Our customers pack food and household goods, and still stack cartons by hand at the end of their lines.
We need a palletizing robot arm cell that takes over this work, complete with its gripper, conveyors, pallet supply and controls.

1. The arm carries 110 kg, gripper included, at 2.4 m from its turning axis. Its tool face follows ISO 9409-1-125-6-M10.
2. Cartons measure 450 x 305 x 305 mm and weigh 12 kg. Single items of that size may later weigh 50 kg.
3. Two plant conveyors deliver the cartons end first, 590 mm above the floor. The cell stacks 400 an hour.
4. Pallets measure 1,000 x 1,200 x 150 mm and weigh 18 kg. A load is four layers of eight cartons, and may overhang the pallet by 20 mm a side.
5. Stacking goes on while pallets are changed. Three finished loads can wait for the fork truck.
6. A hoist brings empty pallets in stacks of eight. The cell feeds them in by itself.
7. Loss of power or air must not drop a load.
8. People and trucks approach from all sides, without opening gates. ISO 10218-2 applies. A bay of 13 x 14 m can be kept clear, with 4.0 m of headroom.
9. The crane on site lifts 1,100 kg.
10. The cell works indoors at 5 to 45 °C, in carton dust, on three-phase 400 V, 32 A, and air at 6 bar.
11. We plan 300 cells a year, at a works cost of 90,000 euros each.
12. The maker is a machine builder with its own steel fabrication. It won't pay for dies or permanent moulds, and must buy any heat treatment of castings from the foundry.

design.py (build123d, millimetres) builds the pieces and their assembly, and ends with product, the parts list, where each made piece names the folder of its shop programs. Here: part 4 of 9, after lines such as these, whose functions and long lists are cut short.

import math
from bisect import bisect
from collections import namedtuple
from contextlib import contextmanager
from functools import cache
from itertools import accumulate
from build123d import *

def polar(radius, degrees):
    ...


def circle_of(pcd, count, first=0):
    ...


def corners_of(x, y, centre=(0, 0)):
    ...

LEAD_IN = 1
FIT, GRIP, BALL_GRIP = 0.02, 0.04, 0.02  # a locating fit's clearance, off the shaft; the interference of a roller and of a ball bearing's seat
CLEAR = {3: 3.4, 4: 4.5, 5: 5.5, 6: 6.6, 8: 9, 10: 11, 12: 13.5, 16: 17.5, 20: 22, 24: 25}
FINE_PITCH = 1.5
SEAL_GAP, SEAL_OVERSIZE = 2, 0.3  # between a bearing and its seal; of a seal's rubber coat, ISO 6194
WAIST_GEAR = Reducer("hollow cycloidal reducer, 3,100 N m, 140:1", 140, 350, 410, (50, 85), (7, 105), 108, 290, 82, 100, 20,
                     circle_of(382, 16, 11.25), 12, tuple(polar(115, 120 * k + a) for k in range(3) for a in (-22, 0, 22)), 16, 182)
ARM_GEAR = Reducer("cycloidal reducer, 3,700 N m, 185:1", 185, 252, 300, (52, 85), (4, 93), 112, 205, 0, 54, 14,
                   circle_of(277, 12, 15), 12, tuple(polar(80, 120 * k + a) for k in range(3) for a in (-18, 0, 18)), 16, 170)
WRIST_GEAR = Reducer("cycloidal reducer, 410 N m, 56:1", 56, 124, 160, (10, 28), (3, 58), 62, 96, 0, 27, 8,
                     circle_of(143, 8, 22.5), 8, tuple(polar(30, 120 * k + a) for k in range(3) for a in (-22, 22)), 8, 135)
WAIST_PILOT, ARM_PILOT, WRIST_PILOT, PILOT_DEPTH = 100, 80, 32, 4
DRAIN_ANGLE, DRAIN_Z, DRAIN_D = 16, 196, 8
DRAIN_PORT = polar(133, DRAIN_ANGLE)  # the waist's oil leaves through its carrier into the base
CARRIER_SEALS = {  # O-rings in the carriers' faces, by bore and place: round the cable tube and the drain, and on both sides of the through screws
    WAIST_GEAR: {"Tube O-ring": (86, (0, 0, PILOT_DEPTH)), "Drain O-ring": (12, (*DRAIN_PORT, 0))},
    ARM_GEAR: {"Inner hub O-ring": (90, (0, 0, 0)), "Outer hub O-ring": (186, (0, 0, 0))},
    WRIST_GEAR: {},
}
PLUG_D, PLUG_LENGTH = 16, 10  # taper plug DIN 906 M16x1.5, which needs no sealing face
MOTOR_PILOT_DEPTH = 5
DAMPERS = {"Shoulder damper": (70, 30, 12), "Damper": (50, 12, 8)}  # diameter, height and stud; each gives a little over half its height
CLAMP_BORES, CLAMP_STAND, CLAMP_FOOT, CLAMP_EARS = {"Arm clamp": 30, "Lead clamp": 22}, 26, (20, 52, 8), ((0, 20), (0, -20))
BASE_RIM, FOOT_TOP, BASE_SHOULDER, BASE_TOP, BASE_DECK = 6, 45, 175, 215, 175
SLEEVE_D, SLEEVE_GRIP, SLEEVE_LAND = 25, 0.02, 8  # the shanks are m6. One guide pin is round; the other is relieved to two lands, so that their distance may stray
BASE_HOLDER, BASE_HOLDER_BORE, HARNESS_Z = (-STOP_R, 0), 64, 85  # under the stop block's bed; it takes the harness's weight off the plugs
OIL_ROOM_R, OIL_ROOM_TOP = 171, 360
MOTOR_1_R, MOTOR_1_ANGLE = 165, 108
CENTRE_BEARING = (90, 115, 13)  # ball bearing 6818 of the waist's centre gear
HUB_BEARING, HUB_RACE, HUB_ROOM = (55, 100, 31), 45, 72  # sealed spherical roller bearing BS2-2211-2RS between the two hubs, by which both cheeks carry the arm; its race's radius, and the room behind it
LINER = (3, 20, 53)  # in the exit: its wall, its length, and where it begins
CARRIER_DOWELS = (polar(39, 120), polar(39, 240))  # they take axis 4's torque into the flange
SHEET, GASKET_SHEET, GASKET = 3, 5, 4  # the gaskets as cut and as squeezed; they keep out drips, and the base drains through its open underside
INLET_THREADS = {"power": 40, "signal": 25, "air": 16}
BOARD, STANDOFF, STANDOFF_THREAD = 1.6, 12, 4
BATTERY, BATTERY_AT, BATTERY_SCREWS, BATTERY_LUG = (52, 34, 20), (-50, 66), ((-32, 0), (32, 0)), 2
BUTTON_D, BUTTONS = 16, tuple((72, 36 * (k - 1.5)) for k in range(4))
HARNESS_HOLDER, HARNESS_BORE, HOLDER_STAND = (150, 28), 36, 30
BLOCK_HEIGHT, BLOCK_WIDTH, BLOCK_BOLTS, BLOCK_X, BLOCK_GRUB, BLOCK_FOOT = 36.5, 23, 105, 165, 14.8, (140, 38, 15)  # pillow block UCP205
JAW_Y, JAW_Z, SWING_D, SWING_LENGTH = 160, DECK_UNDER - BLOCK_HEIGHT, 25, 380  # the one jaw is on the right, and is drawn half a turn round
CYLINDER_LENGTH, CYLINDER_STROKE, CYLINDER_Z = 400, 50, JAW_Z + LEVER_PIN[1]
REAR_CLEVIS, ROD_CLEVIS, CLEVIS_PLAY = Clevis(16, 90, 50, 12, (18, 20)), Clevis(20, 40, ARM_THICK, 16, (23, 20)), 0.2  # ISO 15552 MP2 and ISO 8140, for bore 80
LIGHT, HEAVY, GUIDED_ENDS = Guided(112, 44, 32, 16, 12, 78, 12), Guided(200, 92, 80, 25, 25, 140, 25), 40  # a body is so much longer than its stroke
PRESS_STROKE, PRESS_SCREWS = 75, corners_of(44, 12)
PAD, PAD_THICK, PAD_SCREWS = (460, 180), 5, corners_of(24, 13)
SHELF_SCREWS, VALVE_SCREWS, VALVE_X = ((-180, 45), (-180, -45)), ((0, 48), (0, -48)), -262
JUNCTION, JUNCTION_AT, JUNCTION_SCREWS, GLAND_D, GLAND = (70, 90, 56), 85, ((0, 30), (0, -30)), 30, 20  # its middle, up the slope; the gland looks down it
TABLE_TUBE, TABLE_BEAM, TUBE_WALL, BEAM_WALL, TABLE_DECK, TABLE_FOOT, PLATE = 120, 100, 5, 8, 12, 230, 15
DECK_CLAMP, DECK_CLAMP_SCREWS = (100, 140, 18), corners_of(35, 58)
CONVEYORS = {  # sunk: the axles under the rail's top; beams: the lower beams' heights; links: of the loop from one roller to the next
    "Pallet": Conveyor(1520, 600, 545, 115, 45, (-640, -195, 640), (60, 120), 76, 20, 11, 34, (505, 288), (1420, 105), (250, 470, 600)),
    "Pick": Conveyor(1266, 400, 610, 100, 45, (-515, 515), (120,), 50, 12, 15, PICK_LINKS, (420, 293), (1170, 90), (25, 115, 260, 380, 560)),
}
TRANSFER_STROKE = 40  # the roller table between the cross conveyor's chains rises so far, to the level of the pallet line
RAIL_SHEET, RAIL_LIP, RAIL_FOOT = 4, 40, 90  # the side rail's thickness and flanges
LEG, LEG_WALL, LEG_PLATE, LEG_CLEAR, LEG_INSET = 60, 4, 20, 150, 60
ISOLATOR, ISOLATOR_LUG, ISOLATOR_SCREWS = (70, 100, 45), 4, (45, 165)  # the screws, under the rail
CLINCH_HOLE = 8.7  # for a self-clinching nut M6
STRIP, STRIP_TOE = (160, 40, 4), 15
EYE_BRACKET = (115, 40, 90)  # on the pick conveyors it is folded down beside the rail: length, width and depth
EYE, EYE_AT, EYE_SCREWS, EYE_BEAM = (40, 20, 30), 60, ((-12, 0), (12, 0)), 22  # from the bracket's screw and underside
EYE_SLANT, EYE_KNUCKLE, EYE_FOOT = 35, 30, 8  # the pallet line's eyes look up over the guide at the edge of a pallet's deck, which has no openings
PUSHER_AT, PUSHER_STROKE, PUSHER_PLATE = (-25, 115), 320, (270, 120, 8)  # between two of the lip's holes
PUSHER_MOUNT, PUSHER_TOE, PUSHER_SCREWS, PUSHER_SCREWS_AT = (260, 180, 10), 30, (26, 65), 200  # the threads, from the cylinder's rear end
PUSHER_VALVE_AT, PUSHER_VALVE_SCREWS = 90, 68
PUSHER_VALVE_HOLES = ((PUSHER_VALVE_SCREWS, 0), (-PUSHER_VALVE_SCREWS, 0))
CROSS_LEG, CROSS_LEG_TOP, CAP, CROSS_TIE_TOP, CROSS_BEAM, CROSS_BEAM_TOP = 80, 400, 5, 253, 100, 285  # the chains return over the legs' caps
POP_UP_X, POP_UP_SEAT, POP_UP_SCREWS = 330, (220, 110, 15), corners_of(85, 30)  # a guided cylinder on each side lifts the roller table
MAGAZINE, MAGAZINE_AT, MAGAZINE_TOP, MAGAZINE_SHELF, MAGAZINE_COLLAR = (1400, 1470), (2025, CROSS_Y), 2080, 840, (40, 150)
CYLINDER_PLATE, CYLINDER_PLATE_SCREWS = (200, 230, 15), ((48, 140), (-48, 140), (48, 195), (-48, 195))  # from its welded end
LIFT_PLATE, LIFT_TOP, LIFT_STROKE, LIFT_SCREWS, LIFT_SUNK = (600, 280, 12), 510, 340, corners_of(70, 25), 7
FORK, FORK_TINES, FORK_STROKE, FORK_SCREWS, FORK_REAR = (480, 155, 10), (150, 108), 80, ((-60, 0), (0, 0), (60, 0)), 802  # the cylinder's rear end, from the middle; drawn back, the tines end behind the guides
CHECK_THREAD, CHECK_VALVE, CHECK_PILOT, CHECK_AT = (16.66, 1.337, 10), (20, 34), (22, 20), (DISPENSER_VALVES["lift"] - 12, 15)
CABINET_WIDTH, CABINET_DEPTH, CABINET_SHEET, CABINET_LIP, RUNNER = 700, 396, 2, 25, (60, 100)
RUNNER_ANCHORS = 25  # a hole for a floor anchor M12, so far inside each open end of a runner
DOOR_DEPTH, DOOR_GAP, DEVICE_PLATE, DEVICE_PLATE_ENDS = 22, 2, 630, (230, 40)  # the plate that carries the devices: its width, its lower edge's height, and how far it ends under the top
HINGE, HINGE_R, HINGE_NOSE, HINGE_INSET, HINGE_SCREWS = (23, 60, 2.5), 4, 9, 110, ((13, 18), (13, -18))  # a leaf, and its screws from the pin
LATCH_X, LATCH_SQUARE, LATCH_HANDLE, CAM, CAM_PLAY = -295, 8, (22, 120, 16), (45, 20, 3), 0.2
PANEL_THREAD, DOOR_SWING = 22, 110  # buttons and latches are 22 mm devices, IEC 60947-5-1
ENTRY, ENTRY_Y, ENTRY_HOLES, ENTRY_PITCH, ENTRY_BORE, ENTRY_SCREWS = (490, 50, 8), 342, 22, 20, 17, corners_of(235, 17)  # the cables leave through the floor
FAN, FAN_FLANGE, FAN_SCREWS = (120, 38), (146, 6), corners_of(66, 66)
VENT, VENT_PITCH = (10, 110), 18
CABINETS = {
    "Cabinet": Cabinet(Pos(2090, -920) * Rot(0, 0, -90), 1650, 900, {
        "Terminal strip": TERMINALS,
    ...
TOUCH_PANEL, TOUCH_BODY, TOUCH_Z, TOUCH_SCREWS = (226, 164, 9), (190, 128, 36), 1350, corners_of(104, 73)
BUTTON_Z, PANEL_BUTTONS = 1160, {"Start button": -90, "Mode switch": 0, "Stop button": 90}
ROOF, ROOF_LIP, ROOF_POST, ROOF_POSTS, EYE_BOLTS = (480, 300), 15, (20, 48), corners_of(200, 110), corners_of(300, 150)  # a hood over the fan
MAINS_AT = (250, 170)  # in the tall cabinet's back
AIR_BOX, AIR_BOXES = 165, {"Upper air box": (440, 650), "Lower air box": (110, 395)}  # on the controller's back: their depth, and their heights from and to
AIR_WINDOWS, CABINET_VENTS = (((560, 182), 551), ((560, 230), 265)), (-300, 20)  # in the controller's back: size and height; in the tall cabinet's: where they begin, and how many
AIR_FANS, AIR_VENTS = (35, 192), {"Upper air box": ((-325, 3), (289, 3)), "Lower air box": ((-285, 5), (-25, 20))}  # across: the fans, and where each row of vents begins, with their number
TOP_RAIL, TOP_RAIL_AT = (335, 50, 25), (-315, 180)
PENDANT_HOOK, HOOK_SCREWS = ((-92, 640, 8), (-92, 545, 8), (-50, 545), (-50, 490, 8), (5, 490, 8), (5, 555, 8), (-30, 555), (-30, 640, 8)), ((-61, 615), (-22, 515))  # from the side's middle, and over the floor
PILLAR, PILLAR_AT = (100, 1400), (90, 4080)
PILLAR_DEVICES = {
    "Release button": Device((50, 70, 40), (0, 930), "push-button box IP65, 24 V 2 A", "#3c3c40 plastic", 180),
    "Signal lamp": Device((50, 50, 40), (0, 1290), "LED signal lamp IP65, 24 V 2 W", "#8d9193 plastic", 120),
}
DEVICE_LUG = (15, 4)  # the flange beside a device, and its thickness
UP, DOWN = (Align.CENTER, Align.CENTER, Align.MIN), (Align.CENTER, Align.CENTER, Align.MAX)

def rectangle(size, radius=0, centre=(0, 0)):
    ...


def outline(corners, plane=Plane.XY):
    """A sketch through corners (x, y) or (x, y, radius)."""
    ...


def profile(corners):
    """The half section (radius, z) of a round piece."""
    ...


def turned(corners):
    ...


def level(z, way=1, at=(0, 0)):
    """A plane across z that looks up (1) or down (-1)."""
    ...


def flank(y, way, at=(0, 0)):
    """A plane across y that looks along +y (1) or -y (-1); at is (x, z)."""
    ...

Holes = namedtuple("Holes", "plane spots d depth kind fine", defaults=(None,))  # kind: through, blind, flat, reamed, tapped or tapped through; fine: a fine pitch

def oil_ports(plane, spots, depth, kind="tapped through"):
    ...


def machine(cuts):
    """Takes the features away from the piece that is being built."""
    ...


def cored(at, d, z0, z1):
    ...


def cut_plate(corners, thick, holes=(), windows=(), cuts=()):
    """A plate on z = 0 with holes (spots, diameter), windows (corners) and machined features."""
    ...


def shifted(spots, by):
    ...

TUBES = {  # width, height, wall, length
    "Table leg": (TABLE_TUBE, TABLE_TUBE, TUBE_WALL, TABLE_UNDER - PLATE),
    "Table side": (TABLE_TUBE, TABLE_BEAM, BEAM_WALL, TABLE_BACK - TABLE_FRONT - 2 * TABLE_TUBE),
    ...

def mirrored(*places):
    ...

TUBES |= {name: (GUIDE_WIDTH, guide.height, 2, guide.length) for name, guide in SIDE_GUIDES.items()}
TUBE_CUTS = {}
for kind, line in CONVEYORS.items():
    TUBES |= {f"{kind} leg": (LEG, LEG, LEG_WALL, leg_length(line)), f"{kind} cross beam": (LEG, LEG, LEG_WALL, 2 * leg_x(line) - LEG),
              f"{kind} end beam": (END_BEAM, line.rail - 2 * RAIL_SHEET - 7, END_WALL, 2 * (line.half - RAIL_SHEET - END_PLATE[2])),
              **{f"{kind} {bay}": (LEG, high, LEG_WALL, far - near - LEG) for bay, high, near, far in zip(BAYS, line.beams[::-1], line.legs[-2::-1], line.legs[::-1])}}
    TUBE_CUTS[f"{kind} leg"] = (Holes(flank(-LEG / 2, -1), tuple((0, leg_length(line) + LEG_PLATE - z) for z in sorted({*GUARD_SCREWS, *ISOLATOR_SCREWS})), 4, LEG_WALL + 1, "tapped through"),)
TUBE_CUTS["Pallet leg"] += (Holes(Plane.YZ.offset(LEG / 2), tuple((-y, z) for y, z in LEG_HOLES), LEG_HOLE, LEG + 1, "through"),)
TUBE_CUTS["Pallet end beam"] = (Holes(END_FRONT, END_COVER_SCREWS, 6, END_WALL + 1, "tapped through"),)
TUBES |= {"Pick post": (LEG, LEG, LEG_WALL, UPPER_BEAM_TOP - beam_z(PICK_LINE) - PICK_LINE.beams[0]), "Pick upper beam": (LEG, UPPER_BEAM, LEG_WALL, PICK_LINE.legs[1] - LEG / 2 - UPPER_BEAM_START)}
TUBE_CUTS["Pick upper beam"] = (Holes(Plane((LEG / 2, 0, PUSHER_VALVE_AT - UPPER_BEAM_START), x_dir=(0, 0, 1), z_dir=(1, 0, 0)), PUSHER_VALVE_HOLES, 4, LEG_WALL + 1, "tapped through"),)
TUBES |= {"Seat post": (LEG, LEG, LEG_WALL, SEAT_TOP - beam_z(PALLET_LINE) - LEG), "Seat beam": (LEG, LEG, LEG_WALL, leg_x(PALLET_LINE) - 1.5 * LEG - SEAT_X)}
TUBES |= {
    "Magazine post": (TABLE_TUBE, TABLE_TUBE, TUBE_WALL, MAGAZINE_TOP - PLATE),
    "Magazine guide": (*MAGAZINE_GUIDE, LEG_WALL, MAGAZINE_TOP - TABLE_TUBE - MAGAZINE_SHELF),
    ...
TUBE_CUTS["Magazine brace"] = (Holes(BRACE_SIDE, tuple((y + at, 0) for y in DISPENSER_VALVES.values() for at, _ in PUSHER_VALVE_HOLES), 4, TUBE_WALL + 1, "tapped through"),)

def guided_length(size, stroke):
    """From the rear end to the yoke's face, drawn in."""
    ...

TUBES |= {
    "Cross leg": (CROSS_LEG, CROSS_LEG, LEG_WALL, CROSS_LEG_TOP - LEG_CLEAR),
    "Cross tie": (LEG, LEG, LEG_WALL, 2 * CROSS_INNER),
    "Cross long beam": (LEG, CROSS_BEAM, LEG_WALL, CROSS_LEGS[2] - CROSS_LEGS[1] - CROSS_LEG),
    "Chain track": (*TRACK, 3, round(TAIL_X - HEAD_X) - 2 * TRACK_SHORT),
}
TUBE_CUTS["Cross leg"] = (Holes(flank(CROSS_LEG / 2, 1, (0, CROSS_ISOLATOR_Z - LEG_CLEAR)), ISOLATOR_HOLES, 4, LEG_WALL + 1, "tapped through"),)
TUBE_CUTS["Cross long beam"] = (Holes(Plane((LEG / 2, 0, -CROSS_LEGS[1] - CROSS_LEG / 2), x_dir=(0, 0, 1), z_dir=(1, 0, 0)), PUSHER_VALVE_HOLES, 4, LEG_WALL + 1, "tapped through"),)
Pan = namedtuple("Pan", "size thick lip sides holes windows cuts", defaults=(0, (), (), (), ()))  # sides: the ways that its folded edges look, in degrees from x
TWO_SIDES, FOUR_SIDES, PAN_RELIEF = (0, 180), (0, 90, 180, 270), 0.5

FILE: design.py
SIDE_DEPTH, DOOR_FACE, DEVICE_FACE = CABINET_DEPTH - CABINET_SHEET, -DOOR_GAP - DOOR_DEPTH, CABINET_DEPTH - CABINET_SHEET - CABINET_LIP
FAN_WINDOW, PANEL_HOLE = (FAN[0] + 2, FAN[0] + 2), PANEL_THREAD + 0.3


def wall_middle(cabinet):
    return (RUNNER[1] + cabinet.height) / 2


def hinge_heights(cabinet):
    """From the wall's middle."""
    return mirrored(cabinet.height - wall_middle(cabinet) - HINGE_INSET)


def device_plate_middle(cabinet):
    return (DEVICE_PLATE_ENDS[0] + cabinet.height - DEVICE_PLATE_ENDS[1]) / 2


def device_screws(device):
    width, height, _ = device.size
    x = (width + DEVICE_LUG[0]) / 2
    return corners_of(x, height / 2 - 12) if height > 120 else ((x, 0), (-x, 0))


def vents(start, count, *heights):
    return [rectangle(VENT, 4, (start + k * VENT_PITCH, y)) for k in range(count) for y in heights]


def tapped_sheet(thick, spots):
    return Holes(level(thick), tuple(spots), 4, thick + 1, "tapped through")

def cabinet_pans(name, cabinet):
    """Its sides, back, top, door and device plate. Door and device plate are drawn from behind."""
    t, middle, tall, plate = CABINET_SHEET, wall_middle(cabinet), name == "Cabinet", device_plate_middle(cabinet)
    height, leaves = cabinet.height - RUNNER[1], [(y - DOOR_GAP / 2, z + up) for z in hinge_heights(cabinet) for y, up in HINGE_SCREWS]
    wall, lip = height - 2 * SHEET, Plane((-CABINET_WIDTH / 2, 0, DOOR_DEPTH), x_dir=(0, 0, -1), z_dir=(-1, 0, 0))
    round_holes = [(-LATCH_X, cabinet.latch - middle), *((-x, BUTTON_Z - middle) for x in PANEL_BUTTONS.values() if tall)]
    back = dict(holes=[(shifted([MAINS_AT], (0, -middle)), INLET_THREADS["power"] + 0.5)], windows=vents(*CABINET_VENTS, MAINS_AT[1] - middle)) if tall else dict(
        windows=[rectangle(size, 10, (0, z - middle)) for size, z in AIR_WINDOWS])
    top = dict(holes=[(EYE_BOLTS, CLEAR[8])], windows=[rectangle(FAN_WINDOW, 6)], cuts=[tapped_sheet(SHEET, FAN_SCREWS)]) if tall else {}
    return {
        f"{name} side": Pan((SIDE_DEPTH, wall), t, CABINET_LIP, TWO_SIDES, [(shifted(HOOK_SCREWS, (0, -middle)), CLEAR[4])] * (not tall), cuts=[tapped_sheet(t, [(SIDE_DEPTH / 2 - y, z) for y, z in leaves])]),
        f"{name} back": Pan((CABINET_WIDTH, wall), t, **back),
        f"{name} top": Pan((CABINET_WIDTH, CABINET_DEPTH), SHEET, **top),
        f"{name} door": Pan((CABINET_WIDTH, height), t, DOOR_DEPTH, FOUR_SIDES, [(round_holes, PANEL_HOLE), *[(shifted(TOUCH_SCREWS, (0, TOUCH_Z - middle)), CLEAR[4])] * tall],
                            [rectangle((TOUCH_BODY[0] + 2, TOUCH_BODY[1] + 2), 3, (0, TOUCH_Z - middle))] * tall, [Holes(lip, tuple(leaves), 4, t + 1, "tapped through")]),
        f"{name} device plate": Pan((DEVICE_PLATE, 2 * (plate - DEVICE_PLATE_ENDS[0])), SHEET, CABINET_LIP, TWO_SIDES,
                                    cuts=[tapped_sheet(SHEET, [(-x, z - plate) for device in cabinet.devices.values() for x, z in shifted(device_screws(device), device.at)])]),
    }


def air_box(name):
    (low, high), fans = AIR_BOXES[name], AIR_FANS * (name == "Upper air box")
    rows = (0,) if fans else mirrored(VENT[1] / 2 + 8)
    return Pan((CABINET_WIDTH, high - low), CABINET_SHEET, AIR_BOX, FOUR_SIDES, windows=[*(vent for row in AIR_VENTS[name] for vent in vents(*row, *rows)), *(rectangle(FAN_WINDOW, 6, (x, 0)) for x in fans)],
               cuts=[tapped_sheet(CABINET_SHEET, shifted(FAN_SCREWS, (x, 0))) for x in fans])


EYE_BRACKET_MIDDLE = EYE_BRACKET[0] / 2 - STRIP_TOE  # from its screw
PANS = {
    **{piece: pan for name, cabinet in CABINETS.items() for piece, pan in cabinet_pans(name, cabinet).items()},
    **{name: air_box(name) for name in AIR_BOXES},
    "Cabinet floor": Pan((CABINET_WIDTH, CABINET_DEPTH), SHEET, windows=[rectangle((ENTRY_HOLES * ENTRY_PITCH + 4, ENTRY_BORE + 6), 6, (0, ENTRY_Y - CABINET_DEPTH / 2))],
                         cuts=[tapped_sheet(SHEET, shifted(ENTRY_SCREWS, (0, ENTRY_Y - CABINET_DEPTH / 2)))]),
    "Cabinet roof": Pan(ROOF, CABINET_SHEET, ROOF_LIP, FOUR_SIDES),
    "Controller top rail": Pan(TOP_RAIL[:2], CABINET_SHEET, TOP_RAIL[2], (90, 270)),
    "Eye bracket": Pan(EYE_BRACKET[:2], STRIP[2], EYE_BRACKET[2], (0,), [(((-EYE_BRACKET_MIDDLE, 0),), CLEAR[6]), (shifted(EYE_SCREWS, (EYE_AT - EYE_BRACKET_MIDDLE, 0)), CLEAR[4])]),
}
TUBES |= {"Cabinet runner": (*RUNNER, 3, CABINET_DEPTH), "Roof post": (ROOF_POST[0], ROOF_POST[0], 2, ROOF_POST[1]), "Signal pillar": (PILLAR[0], PILLAR[0], LEG_WALL, PILLAR[1] - PLATE - CAP)}
TUBE_CUTS["Cabinet runner"] = (Holes(flank(-RUNNER[1] / 2, -1), ((0, RUNNER_ANCHORS), (0, CABINET_DEPTH - RUNNER_ANCHORS)), CLEAR[12], TUBES["Cabinet runner"][2] + 1, "through"),)
TUBE_CUTS["Signal pillar"] = (Holes(flank(-PILLAR[0] / 2, -1, (0, -PLATE)), tuple(at for device in PILLAR_DEVICES.values() for at in shifted(device_screws(device), device.at)), 4, LEG_WALL + 1, "tapped through"),)


def pan_edges(pan):
    """For each folded edge: the way that it looks, its distance from the middle, and its half length."""
    for side in pan.sides:
        out, across = pan.size[::-1] if side % 180 else pan.size
        yield side, out / 2, across / 2 - (2 * pan.thick + PAN_RELIEF) * (pan.sides == FOUR_SIDES)


@cache
def make_pan(name):
    """A sheet whose web lies on z = 0, with edges that are folded up on a radius of one thickness."""
    pan = PANS[name]
    t, edges = pan.thick, list(pan_edges(pan))
    root = 2 * t + PAN_RELIEF
    x, y = ([way * (size / 2 - root * (side in pan.sides)) for way, side in zip((1, -1), sides)] for size, sides in zip(pan.size, (TWO_SIDES, (90, 270))))
    with BuildPart() as sheet:
        extrude(outline([(x[0], y[0]), (x[1], y[0]), (x[1], y[1]), (x[0], y[1])]), t, dir=(0, 0, 1))
        for side, out, half in edges:
            fold = [(out - root, 0), (out, 0, 2 * t), (out, pan.lip), (out - t, pan.lip), (out - t, t, t), (out - root, t)]
            extrude(outline(fold, Plane(Rot(0, 0, side) * Plane.XZ.location)), half, both=True)
        for window in pan.windows:
            extrude(outline(window), t, dir=(0, 0, 1), mode=Mode.SUBTRACT)
        machine([*(Holes(level(t), tuple(spots), d, t + 1, "through") for spots, d in pan.holes), *pan.cuts])
    return sheet.part


@cache
def make_latch_cam():
    length, width, thick = CAM
    return cut_plate([(width / 2, -width / 2, 9), (width / 2, width / 2, 9), (-length, width / 2, 9), (-length, -width / 2, 9)], thick, windows=[rectangle((LATCH_SQUARE + 0.2, LATCH_SQUARE + 0.2))])



HEAD = {3: (5.5, 2.5), 4: (7, 3), 5: (8.5, 4), 6: (10, 5), 8: (13, 6), 10: (16, 8), 12: (18, 10), 16: (24, 14)}  # ISO 4762: head, key


def key_socket(across, z, depth):
    extrude(outline([polar(across / math.sqrt(3), 60 * k) for k in range(6)], Plane.XY.offset(z)), depth, dir=(0, 0, -1), mode=Mode.SUBTRACT)


def hexagon(across, z, height):
    extrude(outline([polar(across / math.sqrt(3), 60 * k) for k in range(6)], Plane.XY.offset(z)), height, dir=(0, 0, 1))


def ring(bore, outside, z0, z1):
    return turned([(bore / 2, z0), (outside / 2, z0), (outside / 2, z1), (bore / 2, z1)])


@cache
def make_cap_screw(m, length):
    head, key = HEAD[m]
    with BuildPart() as screw:
        revolve(profile([(0, -length), (m / 2 - 0.5, -length), (m / 2, 0.5 - length), (m / 2, 0), (head / 2, 0), (head / 2, 0.9 * m), (head / 2 - 0.1 * m, m), (0, m)]), Axis.Z)
        key_socket(key, m, 0.55 * m)
    return screw.part


@cache
def make_button_screw():
    with BuildPart() as screw:
        revolve(profile([(0, -12), (3, -12), (3, 0), (5.25, 0), (5.25, 0.6), (4.2, 2.2), (2.6, 3.3), (0, 3.3)]), Axis.Z)
        key_socket(4, 3.3, 2.1)
    return screw.part


@cache
def make_base_bolt():
    with BuildPart() as bolt:
        Cylinder(12, 75, align=DOWN)
        hexagon(36, 0, 15)
    return bolt.part


@cache
def make_washer(bore, outside, thick):
    return ring(bore, outside, 0, thick)


@cache
def make_pin(d, length):
    with BuildPart() as pin:
        Cylinder(d / 2, length, align=UP)
        chamfer(pin.edges().filter_by(GeomType.CIRCLE), min(d / 10, 1))
    return pin.part


@cache
def make_nut(m, across, height):
    with BuildPart() as nut:
        hexagon(across, 0, height)
        Cylinder(m / 2, height, align=UP, mode=Mode.SUBTRACT)
    return nut.part


@cache
def make_o_ring(bore):
    with BuildPart() as o_ring:
        Torus(bore / 2 + 1.5, 1.5)
    return o_ring.part


def o_ring_groove(bore, z0, at=(0, 0)):
    """It squeezes a cord of 3 by 20%, and is filled to 74%."""
    add(Pos(at) * ring(bore - 1, bore + 7, z0, z0 + 2.4), mode=Mode.SUBTRACT)


@cache
def make_oil_plug():
    """Its thread tapers 1:16 and binds in the port, with sealant; it is drawn parallel"""
    with BuildPart() as plug:
        Cylinder(PLUG_D / 2, PLUG_LENGTH, align=DOWN)
        chamfer(plug.edges().filter_by(GeomType.CIRCLE), 0.6 * FINE_PITCH)
        key_socket(8, 0, 5)
    return plug.part


@cache
def make_buffer():
    with BuildPart() as buffer:
        revolve(profile([(0, -18), (4, -18), (4, 0), (15, 0), (14, 20, 4), (0, 20)]), Axis.Z)
    return buffer.part


@cache
def make_damper(name):
    d, height, m = DAMPERS[name]
    with BuildPart() as damper:
        revolve(profile([(0, -2 * m), (m / 2, -2 * m), (m / 2, 0), (d / 2, 0), (d / 2 - 1, height, 3), (0, height)]), Axis.Z)
    return damper.part


@cache
def make_guide_pin(relieved):
    """Its shank is pressed in; its head has a lead-in, and if relieved bears only across x."""
    r, head = (SLEEVE_D + SLEEVE_GRIP) / 2, (SLEEVE_D - FIT) / 2
    with BuildPart() as pin:
        revolve(profile([(0, -15), (r - LEAD_IN, -15), (r, LEAD_IN - 15), (r, 0), (head, 0), (head, 11), (head - LEAD_IN, 15), (0, 15)]), Axis.Z)
        if relieved:
            for way in (1, -1):
                flanks = [(SLEEVE_LAND / 2, r), (SLEEVE_LAND / 2, r - 0.7), (r - 3, 0), (SLEEVE_LAND / 2, 0.7 - r), (SLEEVE_LAND / 2, -r), (SLEEVE_D, -r), (SLEEVE_D, r)]
                extrude(outline([(way * x, y) for x, y in flanks]), 15, dir=(0, 0, 1), mode=Mode.SUBTRACT)
    return pin.part


@cache
def make_cup(bearing):
    rollers = bearing.rollers
    slope = math.tan(math.radians(rollers.angle))
    with BuildPart() as cup:
        Cylinder(bearing.od / 2, bearing.cup, align=UP)
        fillet(cup.edges().filter_by(GeomType.CIRCLE).sort_by(Axis.Z)[0], rollers.corner)
        Cone(0.04 - rollers.apex * slope, 0.04 + (bearing.cup - rollers.apex) * slope, bearing.cup, align=UP, mode=Mode.SUBTRACT)
    return cup.part


@cache
def make_cone(bearing):
    """The inner ring with its rollers and cage."""
    d, count, angle, lean, apex, reach, corner = bearing.rollers
    bore, back, width, half = bearing.bore / 2, bearing.width, bearing.cone, math.radians(angle - lean)
    slope, long, low, high = math.tan(math.radians(lean) - half), 0.68 * width, back - 0.87 * width, back - 0.19 * width
    r_low, r_high = (low - apex) * slope + 0.05, (high - apex) * slope + 0.05
    cage, flare = (bearing.bore + bearing.od) / 4 + 0.2 * d, 0.41 * width * math.tan(math.radians(lean))
    with BuildPart() as cone:
        with Locations((0, 0, (low + high) / 2)):
            Cone(cage - flare, cage + flare, 0.82 * width)
            Cone(cage - flare - 0.12 * d, cage + flare - 0.12 * d, 0.82 * width, mode=Mode.SUBTRACT)
        with Locations(*[Rot(0, 0, 360 * k / count) * Pos(0, 0, apex) * Rot(0, lean, 0) * Pos(0, 0, reach) for k in range(count)]):
            Cone((reach - long / 2) * math.tan(half), (reach + long / 2) * math.tan(half), long)
        revolve(profile([(bore, back - width), (r_low + 0.12 * d, back - width), (r_low + 0.12 * d, low), (r_low, low), (r_high, high),
                         (r_high + 0.35 * d, high), (r_high + 0.35 * d, back), (bore, back, corner)]), Axis.Z)
    return cone.part


@cache
def make_lip_seal(shaft, outside, width):
    r, rim = shaft / 2, (outside + SEAL_OVERSIZE) / 2
    with BuildPart() as seal:
        revolve(profile([(r + 1.5, 0), (rim, 0), (rim, width), (rim - 2, width), (rim - 2, 2), (r + 3.5, 2), (r + 3, width - 1), (r + 1, width - 1), (r, width - 2.5)]), Axis.Z)
    return seal.part


@cache
def make_sealing_cap(bearing):
    rim = (bearing.od + SEAL_OVERSIZE) / 2
    with BuildPart() as cap:
        revolve(profile([(0, 0), (rim, 0), (rim, bearing.seal), (rim - 2.5, bearing.seal), (rim - 2.5, 2), (0, 2)]), Axis.Z)
    return cap.part


@cache
def make_slotted_nut(bearing):
    with BuildPart() as nut:
        add(ring(bearing.thread, bearing.nut_d, 0, bearing.nut_width))
        with PolarLocations(bearing.nut_d / 2, 4):
            Box(5, 6, bearing.nut_width, align=UP, mode=Mode.SUBTRACT)
    return nut.part


def make_ball_ring(sizes, outer):
    bore, outside, width = sizes
    middle = round((bore + outside) / 2)
    return ring(middle + 0.06, outside, 0, width) if outer else ring(bore, middle, 0, width)


@cache
def make_hub_ring(outer):
    bore, outside, width = HUB_BEARING
    with BuildPart() as piece:
        add(ring(bore, outside, 0, width))
        with Locations((0, 0, width / 2)):
            Sphere(HUB_RACE + 0.03 * outer, mode=Mode.SUBTRACT if outer else Mode.INTERSECT)
    return piece.part


# A cycloidal reducer: the pinion turns three spur gears on eccentric shafts, which orbit two discs in the case's ring of pins and so turn the carrier.
ECCENTRIC = 1.2


def gear_levels(gear):
    """The carrier's flanges end and begin at the first two; then the main bearings' width and outside, and the spur gears' underside and top."""
    return round(0.27 * gear.length), round(0.58 * gear.length), round(0.16 * gear.length), round(0.55 * gear.body + 0.45 * gear.carrier), gear.length + 2, round(1.14 * gear.length)


def crank_places(gear):
    return circle_of(2 * gear.crank, 3, 60)


def crank_d(gear):
    return round(0.36 * gear.crank)


@cache
def make_reducer_case(gear):
    front, rear, width, race, *_ = gear_levels(gear)
    (low, high), (z0, z1), r = gear.flange_z, gear.case_z, (gear.body - 3 * FIT) / 2
    lip, pins = gear.carrier / 2 + 0.4, (gear.carrier + race) / 4
    with BuildPart() as case:
        revolve(profile([(lip, z0), (r - LEAD_IN, z0), (r, z0 + LEAD_IN), (r, low), (gear.flange / 2, low), (gear.flange / 2, high), (r, high), (r, z1 - LEAD_IN), (r - LEAD_IN, z1),
                         (race / 2, z1), (race / 2, rear), (pins, rear), (pins, front), (race / 2, front), (race / 2, front - width), (lip, front - width)]), Axis.Z)
        machine([Holes(level(high), gear.case_holes, CLEAR[gear.case_m], high - low, "through")])
        o_ring_groove(gear.body + 2, high - 2.4)
    return case.part


@cache
def make_main_bearing(gear):
    _, _, width, race, *_ = gear_levels(gear)
    return ring(gear.carrier + 0.06, race, 0, width)


@cache
def make_reducer_carrier(gear, pilot):
    front, rear, *_ = gear_levels(gear)
    with BuildPart() as carrier:
        Cylinder(gear.carrier / 2, front, align=UP)
        with Locations((0, 0, rear)):
            Cylinder(gear.carrier / 2, gear.length - rear, align=UP)
        with Locations(*gear.out_holes):
            Cylinder(0.82 * gear.out_m, gear.length, align=UP)
        machine([Holes(level(gear.length), crank_places(gear), crank_d(gear) + 0.06, gear.length - 8, "flat")])
        if gear.bore:
            machine([Holes(level(0, -1), ((0, 0),), gear.bore, gear.length, "through"), Holes(level(0, -1), ((0, 0),), pilot, PILOT_DEPTH, "flat")])
        else:
            Cylinder((pilot - FIT) / 2, PILOT_DEPTH, align=DOWN)
        through = gear is ARM_GEAR
        machine([Holes(level(0, -1), gear.out_holes, CLEAR[gear.out_m] if through else gear.out_m, gear.length if through else front - 1, "flat")])
        for bore, (*at, z) in CARRIER_SEALS[gear].values():
            o_ring_groove(bore, z, at)
        if gear is WAIST_GEAR:
            machine([Holes(level(0, -1), (DRAIN_PORT,), DRAIN_D, front, "through")])
        if gear is WRIST_GEAR:
            machine([oil_ports(level(-PILOT_DEPTH, -1), ((0, 0),), front + PILOT_DEPTH), Holes(level(0, -1), CARRIER_DOWELS, 8, 10, "reamed")])
    return carrier.part


@cache
def make_cycloid_disc(gear):
    front, rear, *_ = gear_levels(gear)
    thick = (rear - front) / 2 - 1
    with BuildPart() as disc:
        with BuildSketch():
            Circle(gear.carrier / 2)
            Circle(max(gear.bore / 2 + 4, gear.pinion), mode=Mode.SUBTRACT)
            with Locations(*gear.out_holes):
                Circle(0.82 * gear.out_m + ECCENTRIC + 0.5, mode=Mode.SUBTRACT)
            with Locations(*crank_places(gear)):
                Circle(crank_d(gear) / 2 + ECCENTRIC + 0.53, mode=Mode.SUBTRACT)
        extrude(amount=thick)
    return disc.part


def disc_places(gear):
    front, rear, *_ = gear_levels(gear)
    return Pos(ECCENTRIC, 0, front + 0.5), Pos(-ECCENTRIC, 0, (front + rear) / 2 + 0.5)


CENTRE_GEAR = 55  # the hollow reducer's double gear: radius of its small wheel


@cache
def make_eccentric_shaft(gear):
    front, rear, _, _, under, top = gear_levels(gear)
    r, wheel = crank_d(gear) / 2, gear.crank - (CENTRE_GEAR if gear.bore else gear.pinion) - 0.3
    with BuildPart() as shaft:
        revolve(profile([(0, 8), (r, 8), (r, under), (wheel, under), (wheel, top), (0, top)]), Axis.Z)
        with Locations(*disc_places(gear)):
            Cylinder(r + ECCENTRIC + 0.5, (rear - front) / 2 - 1, align=UP)
    return shaft.part


def make_centre_gear():
    gear = WAIST_GEAR
    *_, under, top = gear_levels(gear)
    r, wheel = gear.bore / 2 + 0.05, MOTOR_1_R - gear.pinion - 0.3
    seat, journal = OIL_ROOM_TOP - BASE_TOP, CENTRE_BEARING[0] / 2
    return turned([(r, gear.length), (r + 8, gear.length), (r + 8, under), (CENTRE_GEAR, under), (CENTRE_GEAR, top + 2), (wheel, top + 2), (wheel, top + 17),
                   (journal + 4, top + 17), (journal + 4, seat), (journal, seat), (journal, seat + CENTRE_BEARING[2]), (r, seat + CENTRE_BEARING[2])])


def shaft_key(motor, grow=0):
    return Pos(motor.shaft / 2 - 3, 0, -motor.shaft_length) * Solid.make_box(5.5 + grow, motor.shaft / 3.5 + grow, motor.shaft_length - 7).moved(Pos(0, -(motor.shaft / 3.5 + grow) / 2))


def pinion_end(gear):
    """From the motor's face."""
    *_, under, top = gear_levels(gear)
    return (top + 2 if gear.bore else under) - gear.motor_z


@cache
def make_input_gear(gear, motor):
    """Drawn from the motor's face. A key turns it, and a screw draws it on to the shaft."""
    low = pinion_end(gear)
    sleeve, floor = motor.shaft / 2 + 7, -motor.shaft_length - 5
    with BuildPart() as pinion:
        revolve(profile([(0, low), (gear.pinion, low), (gear.pinion, floor), (sleeve, floor), (sleeve, -7), (motor.shaft / 2, -7),
                         (motor.shaft / 2, -motor.shaft_length), (0, -motor.shaft_length)]), Axis.Z)
        add(shaft_key(motor, 0.04), mode=Mode.SUBTRACT)
        machine([Holes(level(low, -1), ((0, 0),), d, depth, "flat") for d, depth in ((CLEAR[motor.tip], -low), (HEAD[motor.tip][0] + 1, motor.tip + 0.5))])
    return pinion.part


def motor_levels(motor):
    """The flange's thickness, the end of the housing, the stator's outside and bore, and the bearings' outside and width."""
    return round(motor.size / 10), round(0.72 * motor.length), round(0.84 * motor.size), round(0.5 * motor.size), motor.shaft * 2 + 4, round(motor.shaft / 2)


def eight_sided(across, z, radius=5):
    return outline([(*polar(across / 2 / math.cos(math.pi / 8), 22.5 + 45 * k), radius) for k in range(8)], Plane.XY.offset(z))


@cache
def make_motor_housing(motor):
    flange, end, stator, _, race, width = motor_levels(motor)
    with BuildPart() as housing:
        with BuildSketch():
            Rectangle(motor.size, motor.size)
            Circle(0.66 * motor.size, mode=Mode.INTERSECT)
        extrude(amount=flange)
        extrude(eight_sided(motor.size - 6, flange), end - flange)
        Cylinder((motor.pilot - FIT) / 2, MOTOR_PILOT_DEPTH, align=DOWN)
        revolve(profile([(0, -MOTOR_PILOT_DEPTH), (motor.shaft / 2 + 0.5, -MOTOR_PILOT_DEPTH), (motor.shaft / 2 + 0.5, 4), (race / 2, 4), (race / 2, 4 + width), (stator / 2, 4 + width),
                         (stator / 2, end - width), (race / 2, end - width), (race / 2, end), (0, end)]), Axis.Z, mode=Mode.SUBTRACT)
        machine([Holes(level(flange), motor.holes, CLEAR[motor.m], flange, "through")])
        o_ring_groove(motor_o_ring(motor), 0)
    return housing.part


def motor_o_ring(motor):
    return round(motor.pilot + 5, -1)


PLUGS = {"power": (23, 27, 46), "resolver": (17, 21, 38)}  # thread, plug's diameter and length
SOCKET, PLUG_KNEE = 14, 30


def motor_sockets(motor):
    """Where the power and the resolver plug seat, under the rear cover."""
    end = motor_levels(motor)[1]
    return [Plane((x, -motor.size / 2 - 2, (end + motor.length) / 2), x_dir=(0, 0, -1), z_dir=(0, -1, 0)).location for x in (15, -15)]


@cache
def make_motor_cover(motor):
    end = motor_levels(motor)[1]
    with BuildPart() as cover:
        extrude(eight_sided(motor.size - 2, end, 8), motor.length - end)
        fillet(cover.faces().sort_by(Axis.Z)[-1].edges(), 6)
        with Locations((0, -motor.size / 2 + 3, (end + motor.length) / 2)):
            Box(60, 10, 32)
        extrude(eight_sided(motor.size - 10, end), motor.length - end - 4, mode=Mode.SUBTRACT)
        for place, (thread, *_) in zip(motor_sockets(motor), PLUGS.values()):
            with Locations(place):
                Cylinder(thread / 2, SOCKET, align=UP)
    return cover.part


@cache
def make_motor_stator(motor):
    _, end, stator, bore, _, width = motor_levels(motor)
    z0, z1, turns = width + 8, end - width - 4, round(motor.size / 12)
    return turned([(bore / 2 + 3, z0), (stator / 2 - 6, z0), (stator / 2 - 6, z0 + turns), (stator / 2, z0 + turns), (stator / 2, z1 - turns), (stator / 2 - 6, z1 - turns), (stator / 2 - 6, z1),
                   (bore / 2 + 3, z1), (bore / 2 + 3, z1 - turns), (bore / 2, z1 - turns), (bore / 2, z0 + turns), (bore / 2 + 3, z0 + turns)])


@cache
def make_motor_rotor(motor):
    _, end, _, bore, _, width = motor_levels(motor)
    r, z0, z1, turns = motor.shaft / 2, width + 4, end - width, round(motor.size / 12) + 4
    with BuildPart() as rotor:
        revolve(profile([(0, -motor.shaft_length), (r, -motor.shaft_length), (r, z0), (r + 3, z0), (r + 3, z0 + turns), (bore / 2 - 0.8, z0 + turns), (bore / 2 - 0.8, z1 - turns),
                         (r + 3, z1 - turns), (r + 3, z1), (r, z1), (r, motor.length - 8), (0, motor.length - 8)]), Axis.Z)
        add(shaft_key(motor))
        machine([Holes(level(-motor.shaft_length, -1), ((0, 0),), motor.tip, 2 * motor.tip + 2, "flat")])
    return rotor.part


@cache
def make_motor_bearing(motor):
    *_, race, width = motor_levels(motor)
    return ring(motor.shaft + 0.04, race, 0, width)


def brake_end(motor):
    return round(0.87 * motor.length)


@cache
def make_motor_brake(motor):
    return ring(motor.shaft + 1, 0.7 * motor.size, motor_levels(motor)[1], brake_end(motor))


@cache
def make_motor_resolver(motor):
    return ring(motor.shaft + 1, motor.shaft + 26, brake_end(motor), motor.length - 9)


@cache
def make_plug(kind, angled=False):
    thread, d, length = PLUGS[kind]
    with BuildPart() as plug:
        revolve(profile([(thread / 2, 0), (d / 2, 0), (d / 2, SOCKET + 4), (0, SOCKET + 4), (0, SOCKET), (thread / 2, SOCKET)]), Axis.Z)
        if angled:
            add(turned([(0, SOCKET), (d / 2 - 1, SOCKET), (d / 2 - 1, PLUG_KNEE + d / 2, 6), (0, PLUG_KNEE + d / 2)]))
        with Locations(plug_outlet(kind, angled) * Pos(0, 0, -length)):
            start = 0 if angled else SOCKET
            add(turned([(0, start), (d / 2 - 2, start), (d / 2 - 2, 0.8 * length), (d / 2 - 4, length), (0, length)]))
    return plug.part


def plug_outlet(kind, angled):
    """Where the cable leaves; an angled plug points to the motor's flange."""
    return (Pos(0, 0, PLUG_KNEE) * Rot(0, 90, 0) if angled else Pos()) * Pos(0, 0, PLUGS[kind][2])


INLET_DEPTH, INLET_FLOOR, INLET_MOUTH, CABLE_PLUG = 26, 8, 24, 56  # from the collar: behind it, and in front of it to the socket's floor and mouth and to the plug's end


@cache
def make_inlet(kind):
    """A bulkhead connector: its collar lies on z = 0, its thread passes through the plate."""
    r = INLET_THREADS[kind] / 2
    with BuildPart() as inlet:
        revolve(profile([(0, -INLET_DEPTH), (r - 3, -INLET_DEPTH), (r - 3, -14), (r, -14), (r, 0), (r + 4, 0), (r + 4, 4), (r, 4),
                         (r, INLET_MOUTH), (r - 3, INLET_MOUTH), (r - 3, INLET_FLOOR), (0, INLET_FLOOR)]), Axis.Z)
    return inlet.part


@cache
def make_cable_plug(kind):
    """Drawn from its inlet's collar. Its nut draws it into the socket."""
    r, mouth = INLET_THREADS[kind] / 2, INLET_MOUTH
    return turned([(0, INLET_FLOOR + 1), (r - 3.2, INLET_FLOOR + 1), (r - 3.2, mouth), (r, mouth), (r, mouth / 2), (r + 3, mouth / 2), (r + 3, mouth + 8),
                   (r - 2, mouth + 8), (r - 2, CABLE_PLUG - 8), (r - 5, CABLE_PLUG), (0, CABLE_PLUG)])

@cache
def make_push_button():
    with BuildPart() as button:
        revolve(profile([(0, -26), (7, -26), (7, -15), (BUTTON_D / 2, -15), (BUTTON_D / 2, 0), (9, 0), (9, 1.2), (8.2, 2), (6, 2), (6, 2.3), (0, 2.3)]), Axis.Z)
        with Locations((-4, 0, -26), (4, 0, -26)):
            Box(0.5, 2.8, 7, align=DOWN)
    return button.part


@cache
def make_standoff():
    """Blind, so that no hole passes through the cover. Its hexagon head, which is pressed flush into the sheet, is left out"""
    return turned([(0, STANDOFF), (2.1, STANDOFF), (2.1, 0), (1.5, 0), (1.5, STANDOFF_THREAD), (0, STANDOFF_THREAD)])


LUG_HOLE, LUG_WIDTH, LUG_PALM, LUG_LENGTH, LUG_TUBE, LUG_BORE, LUG_BARREL = 6.4, 10, 1.7, 23, 5.5, 3.8, 8  # bare ring terminal 6 mm2, M6
LUG_END = LUG_LENGTH - LUG_WIDTH / 2


@cache
def make_earth_terminal():
    """The wire leaves along x."""
    with BuildPart() as lug:
        with BuildSketch():
            Circle(LUG_WIDTH / 2)
            with Locations((LUG_WIDTH / 4, 0)):
                Rectangle(LUG_WIDTH / 2 + 0.2, LUG_WIDTH)
            Circle(LUG_HOLE / 2, mode=Mode.SUBTRACT)
        extrude(amount=LUG_PALM)
        with BuildSketch(Plane.YZ.offset(LUG_WIDTH / 2)):  # the flat palm opens into the tube
            with Locations((0, LUG_PALM / 2)):
                RectangleRounded(LUG_WIDTH, LUG_PALM, 0.2 * LUG_PALM)
        with BuildSketch(Plane.YZ.offset(LUG_END - LUG_BARREL)):
            with Locations((0, LUG_TUBE / 2)):
                RectangleRounded(LUG_TUBE, LUG_TUBE, LUG_TUBE / 2 - 0.02)
        loft()
        with BuildSketch(Plane.YZ.offset(LUG_END - LUG_BARREL)):
            with Locations((0, LUG_TUBE / 2)):
                Circle(LUG_TUBE / 2)
        extrude(amount=LUG_BARREL)
        with BuildSketch(Plane.YZ.offset(LUG_END)):
            with Locations((0, LUG_TUBE / 2)):
                Circle(LUG_BORE / 2)
        extrude(amount=-LUG_BARREL, mode=Mode.SUBTRACT)
        with Locations((LUG_END - LUG_BARREL + 1.3, 0, LUG_TUBE)):
            Cylinder(0.8, LUG_TUBE, mode=Mode.SUBTRACT)  # to see that the wire is home
    return lug.part


@cache
def make_clinch_nut():
    return turned([(3, -0.9), (CLINCH_HOLE / 2, -0.9), (CLINCH_HOLE / 2, 0), (5.5, 0), (5.5, 4), (3, 4)])


def make_battery():
    """Drawn from the face of its lugs."""
    with BuildPart() as battery:
        with Locations((0, 0, STANDOFF - SHEET - 1)):
            Box(*BATTERY, align=DOWN)
        Box(BATTERY[0] + 24, 12, BATTERY_LUG, align=DOWN)
        machine([Holes(level(0), BATTERY_SCREWS, CLEAR[3], BATTERY_LUG, "through")])
    return battery.part


@cache
def make_hose_holder(bore, stand=HOLDER_STAND):
    """A ring on a stud; the hose runs along y. Its slit and the screw that draws it shut are left out"""
    with BuildPart() as holder:
        with Locations((0, 0, stand)):
            Cylinder(bore / 2 + 5, 22, rotation=(90, 0, 0))
        Cylinder(10, stand - bore / 2 - 2, align=UP)
        Cylinder(4, 14, align=DOWN)
        with Locations((0, 0, stand)):
            Cylinder(bore / 2, 22, rotation=(90, 0, 0), mode=Mode.SUBTRACT)
    return holder.part


@cache
def make_arm_clamp(bore):
    """A rubber-lined ring on a foot with two threads; the harness runs along x. Its latch is left out"""
    with BuildPart() as clamp:
        Box(*CLAMP_FOOT, align=UP)
        Box(CLAMP_FOOT[0], 16, CLAMP_STAND, align=UP)
        with Locations((0, 0, CLAMP_STAND)):
            Cylinder(bore / 2 + 3, CLAMP_FOOT[0], rotation=(0, 90, 0))
            Cylinder(bore / 2, CLAMP_FOOT[0], rotation=(0, 90, 0), mode=Mode.SUBTRACT)
        machine([Holes(level(CLAMP_FOOT[2]), CLAMP_EARS, 5, CLAMP_FOOT[2] + 1, "through")])
    return clamp.part


def make_slot_liner(slot, length):
    wall = LINER[0]
    with BuildPart() as liner:
        with BuildSketch():
            SlotOverall(*slot)
            SlotOverall(*(size - 2 * wall for size in slot), mode=Mode.SUBTRACT)
        extrude(amount=length)
        fillet(liner.edges().filter_by(Axis.Z, reverse=True), 0.4 * wall)
    return liner.part


def make_deck_clamp():
    """Its two halves close round the harness. Their own screws and the rubber insert that grips each cable are left out"""
    return cut_plate(rectangle(DECK_CLAMP[:2], 8), DECK_CLAMP[2], [(((0, 0),), BASE_HOLDER_BORE), (DECK_CLAMP_SCREWS, CLEAR[6])])


@cache
def make_pillow_block():
    with BuildPart() as housing:
        extrude(outline(rectangle(BLOCK_FOOT[:2], 11)), BLOCK_FOOT[2], dir=(0, 0, 1))
        extrude(outline([(-38, 7), (38, 7), (34.5, 71, 34), (-34.5, 71, 34)], Plane.XZ), BLOCK_WIDTH / 2, both=True)
        machine([Holes(flank(14, 1, (0, BLOCK_HEIGHT)), ((0, 0),), 34, 30, "through"), Holes(level(BLOCK_FOOT[2]), ((BLOCK_BOLTS / 2, 0), (-BLOCK_BOLTS / 2, 0)), 13, 16, "through"),
                 *(Holes(flank(way * BLOCK_WIDTH / 2, way, (0, BLOCK_HEIGHT)), ((0, 0),), 47, 3, "flat") for way in (1, -1))])
    return housing.part


GRUB = Plane(((SWING_D - FIT) / 2 + 6, 0, BLOCK_GRUB), z_dir=(1, 0, 0)).location


@cache
def make_pillow_ring():
    with BuildPart() as inner:
        add(ring(SWING_D, 33.9, -14.3, 19.8))
        machine([Holes(Plane(GRUB), ((0, 0),), 6, 8, "through")])
    return inner.part


@cache
def make_grub_screw(m, length):
    with BuildPart() as screw:
        Cylinder(m / 2, length, align=DOWN)
        key_socket(m / 2, 0, m / 3)
    return screw.part


CYLINDER_REAR, CYLINDER_FRONT, CYLINDER_SIDE, CYLINDER_CAP, CYLINDER_FOOT = 36, 214, 93, 38, 14
CYLINDER_PORTS = (CYLINDER_REAR + 18, CYLINDER_FRONT - 18)
CLEVIS_PINS = {REAR_CLEVIS: (24, 11, 18), ROD_CLEVIS: (30, 14, 22)}  # ISO 7379: the head's diameter and height, and the thread's length
WASHERS, NUTS = {10: (10.5, 20, 2), 12: (13, 24, 2.5), 16: (17, 30, 3)}, {8: (13, 6.8), 10: (16, 8.4), 12: (18, 10.8), 16: (24, 14.8)}  # ISO 7089 and ISO 4032


def clevis_ears(clevis, z, corners):
    """Two ears of that outline (y, z) round a pin at z."""
    with BuildPart() as ears:
        with BuildSketch(Plane((0, 0, z), x_dir=(0, 1, 0), z_dir=(1, 0, 0))):
            add(outline(corners))
            Circle(clevis.pin / 2, mode=Mode.SUBTRACT)
        extrude(amount=clevis.width / 2, both=True)
        Box(clevis.gap + CLEVIS_PLAY, 2 * CYLINDER_SIDE, 4 * CYLINDER_LENGTH, mode=Mode.SUBTRACT)
    return ears.part


def make_cylinder_body():
    """ISO 15552, from its rear clevis along the rod; the ports look along +y. The end lock lies in the front cap."""
    r, foot = REAR_CLEVIS.pin, CYLINDER_REAR - CYLINDER_FOOT
    with BuildPart() as barrel:
        add([cored((0, 0), 86, CYLINDER_REAR, CYLINDER_FRONT), *(cored(at, 10, CYLINDER_REAR, CYLINDER_FRONT) for at in corners_of(36, 36))])  # a round tube between four tie rods
        for z, height in ((foot, CYLINDER_FOOT + CYLINDER_CAP), (CYLINDER_FRONT - CYLINDER_CAP, CYLINDER_CAP)):
            extrude(outline(rectangle((CYLINDER_SIDE, CYLINDER_SIDE), 8), Plane.XY.offset(z)), height, dir=(0, 0, 1))
        add(cored((0, 0), 45, CYLINDER_FRONT, CYLINDER_FRONT + 33))
        add(clevis_ears(REAR_CLEVIS, 0, [(r, foot), (-r, foot), (-r, -r, r - 1), (r, -r, r - 1)]))
        with Locations(*[(0, CYLINDER_SIDE / 2, z) for z in CYLINDER_PORTS]):
            Cylinder(9, 20, rotation=(90, 0, 0))
        add([cored((0, 0), 80, 85, 165), cored((0, 0), 25.06, 100, 250)], mode=Mode.SUBTRACT)
    return barrel.part


def make_cylinder_rod():
    """With its lock nut and clevis."""
    r, root, neck = ROD_CLEVIS.width / 2, CYLINDER_LENGTH - 2 * ROD_CLEVIS.pin, CYLINDER_LENGTH - 4 * ROD_CLEVIS.pin
    with BuildPart() as piston:
        revolve(profile([(0, 135), (39.97, 135), (39.97, 165), (12.5, 165), (12.5, neck), (17, neck), (17, root), (0, root)]), Axis.Z)
        hexagon(30, neck - 10, 10)
        with Locations((0, 0, root)):
            Box(2 * r, 2 * r, 10, align=DOWN)
        add(clevis_ears(ROD_CLEVIS, CYLINDER_LENGTH, [(r, 25, 12), (-r, 25, 12), (-r, -2 * r), (r, -2 * r)]))
    return piston.part


@cache
def make_shoulder_screw(clevis):
    (head, height, length), r, top = CLEVIS_PINS[clevis], clevis.pin / 2 - FIT, clevis.width
    with BuildPart() as screw:
        revolve(profile([(0, -length), (clevis.thread / 2, -length), (clevis.thread / 2, 0), (r, 0), (r, top), (head / 2, top), (head / 2, top + height), (0, top + height)]), Axis.Z)
        key_socket(clevis.pin / 2, top + height, 6)
    return screw.part


@cache
def make_bush(clevis):
    outside, length = clevis.bush
    with BuildPart() as bush:
        add(ring(clevis.pin, outside, 0, length))
        chamfer(bush.edges().filter_by(GeomType.CIRCLE), 0.3)
    return bush.part


def yoke_face(size, stroke):
    return level(-guided_length(size, stroke), -1)


def side_threads(size, spots, m, depth):
    """In a body's broad side; the spots are across it, and from its rear end."""
    return Holes(flank(-size.depth / 2, -1), tuple((x, -z) for x, z in spots), m, depth, "flat")


LIFT_REAR = LIFT_TOP - LIFT_PLATE[2] - guided_length(HEAVY, LIFT_STROKE)
FORK_PLATE_END = MAGAZINE[0] / 2 - TABLE_TUBE + 5
FORK_SEAT = flank(HEAVY.depth / 2 - 2, 1, (0, HEAVY.yoke / 2 - guided_length(HEAVY, FORK_STROKE)))
LIFT_PORT = Holes(flank(HEAVY.depth / 2, 1, (CHECK_AT[0], -CHECK_AT[1])), ((0, 0),), CHECK_THREAD[0], CHECK_THREAD[2] + 1, "flat", CHECK_THREAD[1])
GUIDED = {  # size, stroke, and the threads of body and yoke
    "Hold-down": (LIGHT, PRESS_STROKE, Holes(level(0), PRESS_SCREWS, 6, 13, "flat"), Holes(yoke_face(LIGHT, PRESS_STROKE), PAD_SCREWS, 6, 10, "flat")),
    "Pusher": (LIGHT, PUSHER_STROKE, side_threads(LIGHT, corners_of(*PUSHER_SCREWS, (0, PUSHER_SCREWS_AT)), 6, 12), Holes(yoke_face(LIGHT, PUSHER_STROKE), PAD_SCREWS, 6, 10, "flat")),
    "Lift": (HEAVY, LIFT_STROKE, side_threads(HEAVY, [(x, CROSS_TIE_TOP - LEG + y - LIFT_REAR) for x, y in CYLINDER_PLATE_SCREWS], 10, 18), Holes(yoke_face(HEAVY, LIFT_STROKE), LIFT_SCREWS, 6, 14, "flat")),
    "Pop-up": (HEAVY, TRANSFER_STROKE, Holes(level(0), POP_UP_SCREWS, 8, 13, "flat"), Holes(yoke_face(HEAVY, TRANSFER_STROKE), LIFT_SCREWS, 6, 14, "flat")),
    "Fork": (HEAVY, FORK_STROKE, side_threads(HEAVY, [(x, FORK_REAR - FORK_PLATE_END - y) for x, y in CYLINDER_PLATE_SCREWS], 10, 18), Holes(FORK_SEAT, FORK_SCREWS, 8, 18, "flat")),
}


@cache
def make_guided_cylinder(name):
    """Its rods leave along -z."""
    size, stroke, threads, _ = GUIDED[name]
    length = stroke + GUIDED_ENDS
    with BuildPart() as block:
        Box(size.width, size.depth, length, align=DOWN)
        add([cored((0, 0), size.bore, 15 - length, -10), cored((0, 0), size.rod + 0.06, -length, -20)], mode=Mode.SUBTRACT)
        add([cored((x, 0), size.guide + 0.06, -length, -16) for x in mirrored(size.pitch / 2)], mode=Mode.SUBTRACT)
        machine([threads, *[LIFT_PORT] * (name == "Lift")])
    return block.part


@cache
def make_guided_yoke(name):
    size, stroke, _, threads = GUIDED[name]
    under = size.yoke - guided_length(size, stroke)
    with BuildPart() as yoke:
        with Locations((0, 0, under)):
            Box(size.width - 2, size.depth - 4, size.yoke, align=DOWN)
        add([cored((0, 0), size.bore - 0.06, -25, -10), cored((0, 0), size.rod, under, -20), *(cored((x, 0), size.guide, under, -18) for x in mirrored(size.pitch / 2))])
        machine([threads])
    return yoke.part


VALVES, PRESSURE_SWITCH = (-26, 0), 26  # the jaw's and the hold-down's


def solenoid_valve(z):
    """On a manifold of that height; its two ports look up."""
    with Locations((0, 0, z)):
        Box(66, 22, 32, align=UP)
        with Locations((-46, 0, 4)):
            Box(28, 22, 46, align=UP)  # coil and plug
        with Locations((-12, 0, 32), (12, 0, 32)):
            Cylinder(6.5, 16, align=UP)


def make_valve_block():
    with BuildPart() as block:
        Box(62, 112, 24, align=UP)
        with Locations(*[(0, y) for y in VALVES]):
            solenoid_valve(24)
        with Locations((0, PRESSURE_SWITCH, 24)):
            Cylinder(12, 48, align=UP)
        machine([Holes(level(0, -1), VALVE_SCREWS, 6, 12, "flat")])
    return block.part


@cache
def make_pusher_valve():
    with BuildPart() as valve:
        Box(2 * PUSHER_VALVE_SCREWS + 16, 30, ISOLATOR_LUG, align=UP)
        Box(124, 30, 12, align=UP)
        solenoid_valve(12)
        with Locations((48, 0, 12)):
            Box(28, 30, 32, align=UP)  # the sensors' ports
        machine([Holes(level(ISOLATOR_LUG), PUSHER_VALVE_HOLES, CLEAR[4], ISOLATOR_LUG + 1, "through")])
    return valve.part


@cache
def make_check_valve():
    """Drawn from the cylinder's face, with the tube's fitting at its far end and the pilot's toward +y."""
    (d, _, deep), (across, length), (z, out) = CHECK_THREAD, CHECK_VALVE, CHECK_PILOT
    with BuildPart() as check:
        add(turned([(0, -deep), (d / 2, -deep), (d / 2, 0), (across / 2, 0), (across / 2, length), (0, length)]))
        hexagon(across + 2, 0, 10)
        with Locations((0, out / 2, z)):
            Cylinder(5, out, rotation=(90, 0, 0))
    return check.part


@cache
def make_photo_eye():
    """It looks along -x."""
    with BuildPart() as eye:
        Box(*EYE, align=UP)
        with Locations((0, 0, EYE_BEAM - STRIP[2])):
            Cylinder(7, EYE[0] + 8, rotation=(0, 90, 0))  # lens and plug
        machine([Holes(level(0, -1), EYE_SCREWS, 4, 6, "flat")])
    return eye.part


SLANT = Pos(0, 0, EYE_KNUCKLE) * Rot(0, EYE_SLANT, 0)


@cache
def make_slanted_eye():
    """On its swivel foot; it looks along -x and upward."""
    with BuildPart() as eye:
        Box(*EYE[:2], EYE_FOOT, align=UP)
        Box(12, EYE[1] - 4, EYE_KNUCKLE, align=UP)
        with Locations(SLANT):
            Box(*EYE[:2], 24)
            Cylinder(7, EYE[0] + 8, rotation=(0, 90, 0))  # lens and plug
        machine([Holes(level(0, -1), EYE_SCREWS, 4, 6, "flat")])
    return eye.part


GLAND_SEAT = Pos(JUNCTION[0] / 2, 0, JUNCTION[2] / 2) * Rot(0, 90, 0)


@cache
def make_junction_box():
    """It lies on z = 0, with the hose's gland toward +x."""
    length, width, height = JUNCTION
    with BuildPart() as box:
        extrude(outline(rectangle((length, width), 8)), height, dir=(0, 0, 1))
        with Locations((0, 0, 14)):
            Box(length - 10, width - 10, height - 18, align=UP, mode=Mode.SUBTRACT)
        with Locations(GLAND_SEAT):
            Cylinder(GLAND_D / 2, GLAND, align=UP)
        machine([Holes(level(0, -1), JUNCTION_SCREWS, 6, 11, "flat")])
    return box.part


@cache
def make_levelling_foot():
    """It stands on the floor, with its lock nut under the leg."""
    with BuildPart() as foot:
        revolve(profile([(0, 0), (45, 0), (45, 8), (14, 26), (12, 40), (8, 40), (8, LEG_CLEAR + 20), (0, LEG_CLEAR + 20)]), Axis.Z)
        hexagon(24, LEG_CLEAR - LEG_PLATE - 8, 8)
    return foot.part


@cache
def make_roller_axle(kind):
    """Along z; its shoulders lie between the rails' webs."""
    line = CONVEYORS[kind]
    r, web, end = line.axle / 2, line.half - RAIL_SHEET, line.half + 8
    half = [(0, end), (r - 3, end), (r - 2, end - LEAD_IN), (r - 2, web), (r, web), (r, web - 6), (r - 1, web - 6)]
    return turned([*half, *((u, -z) for u, z in half[::-1])])
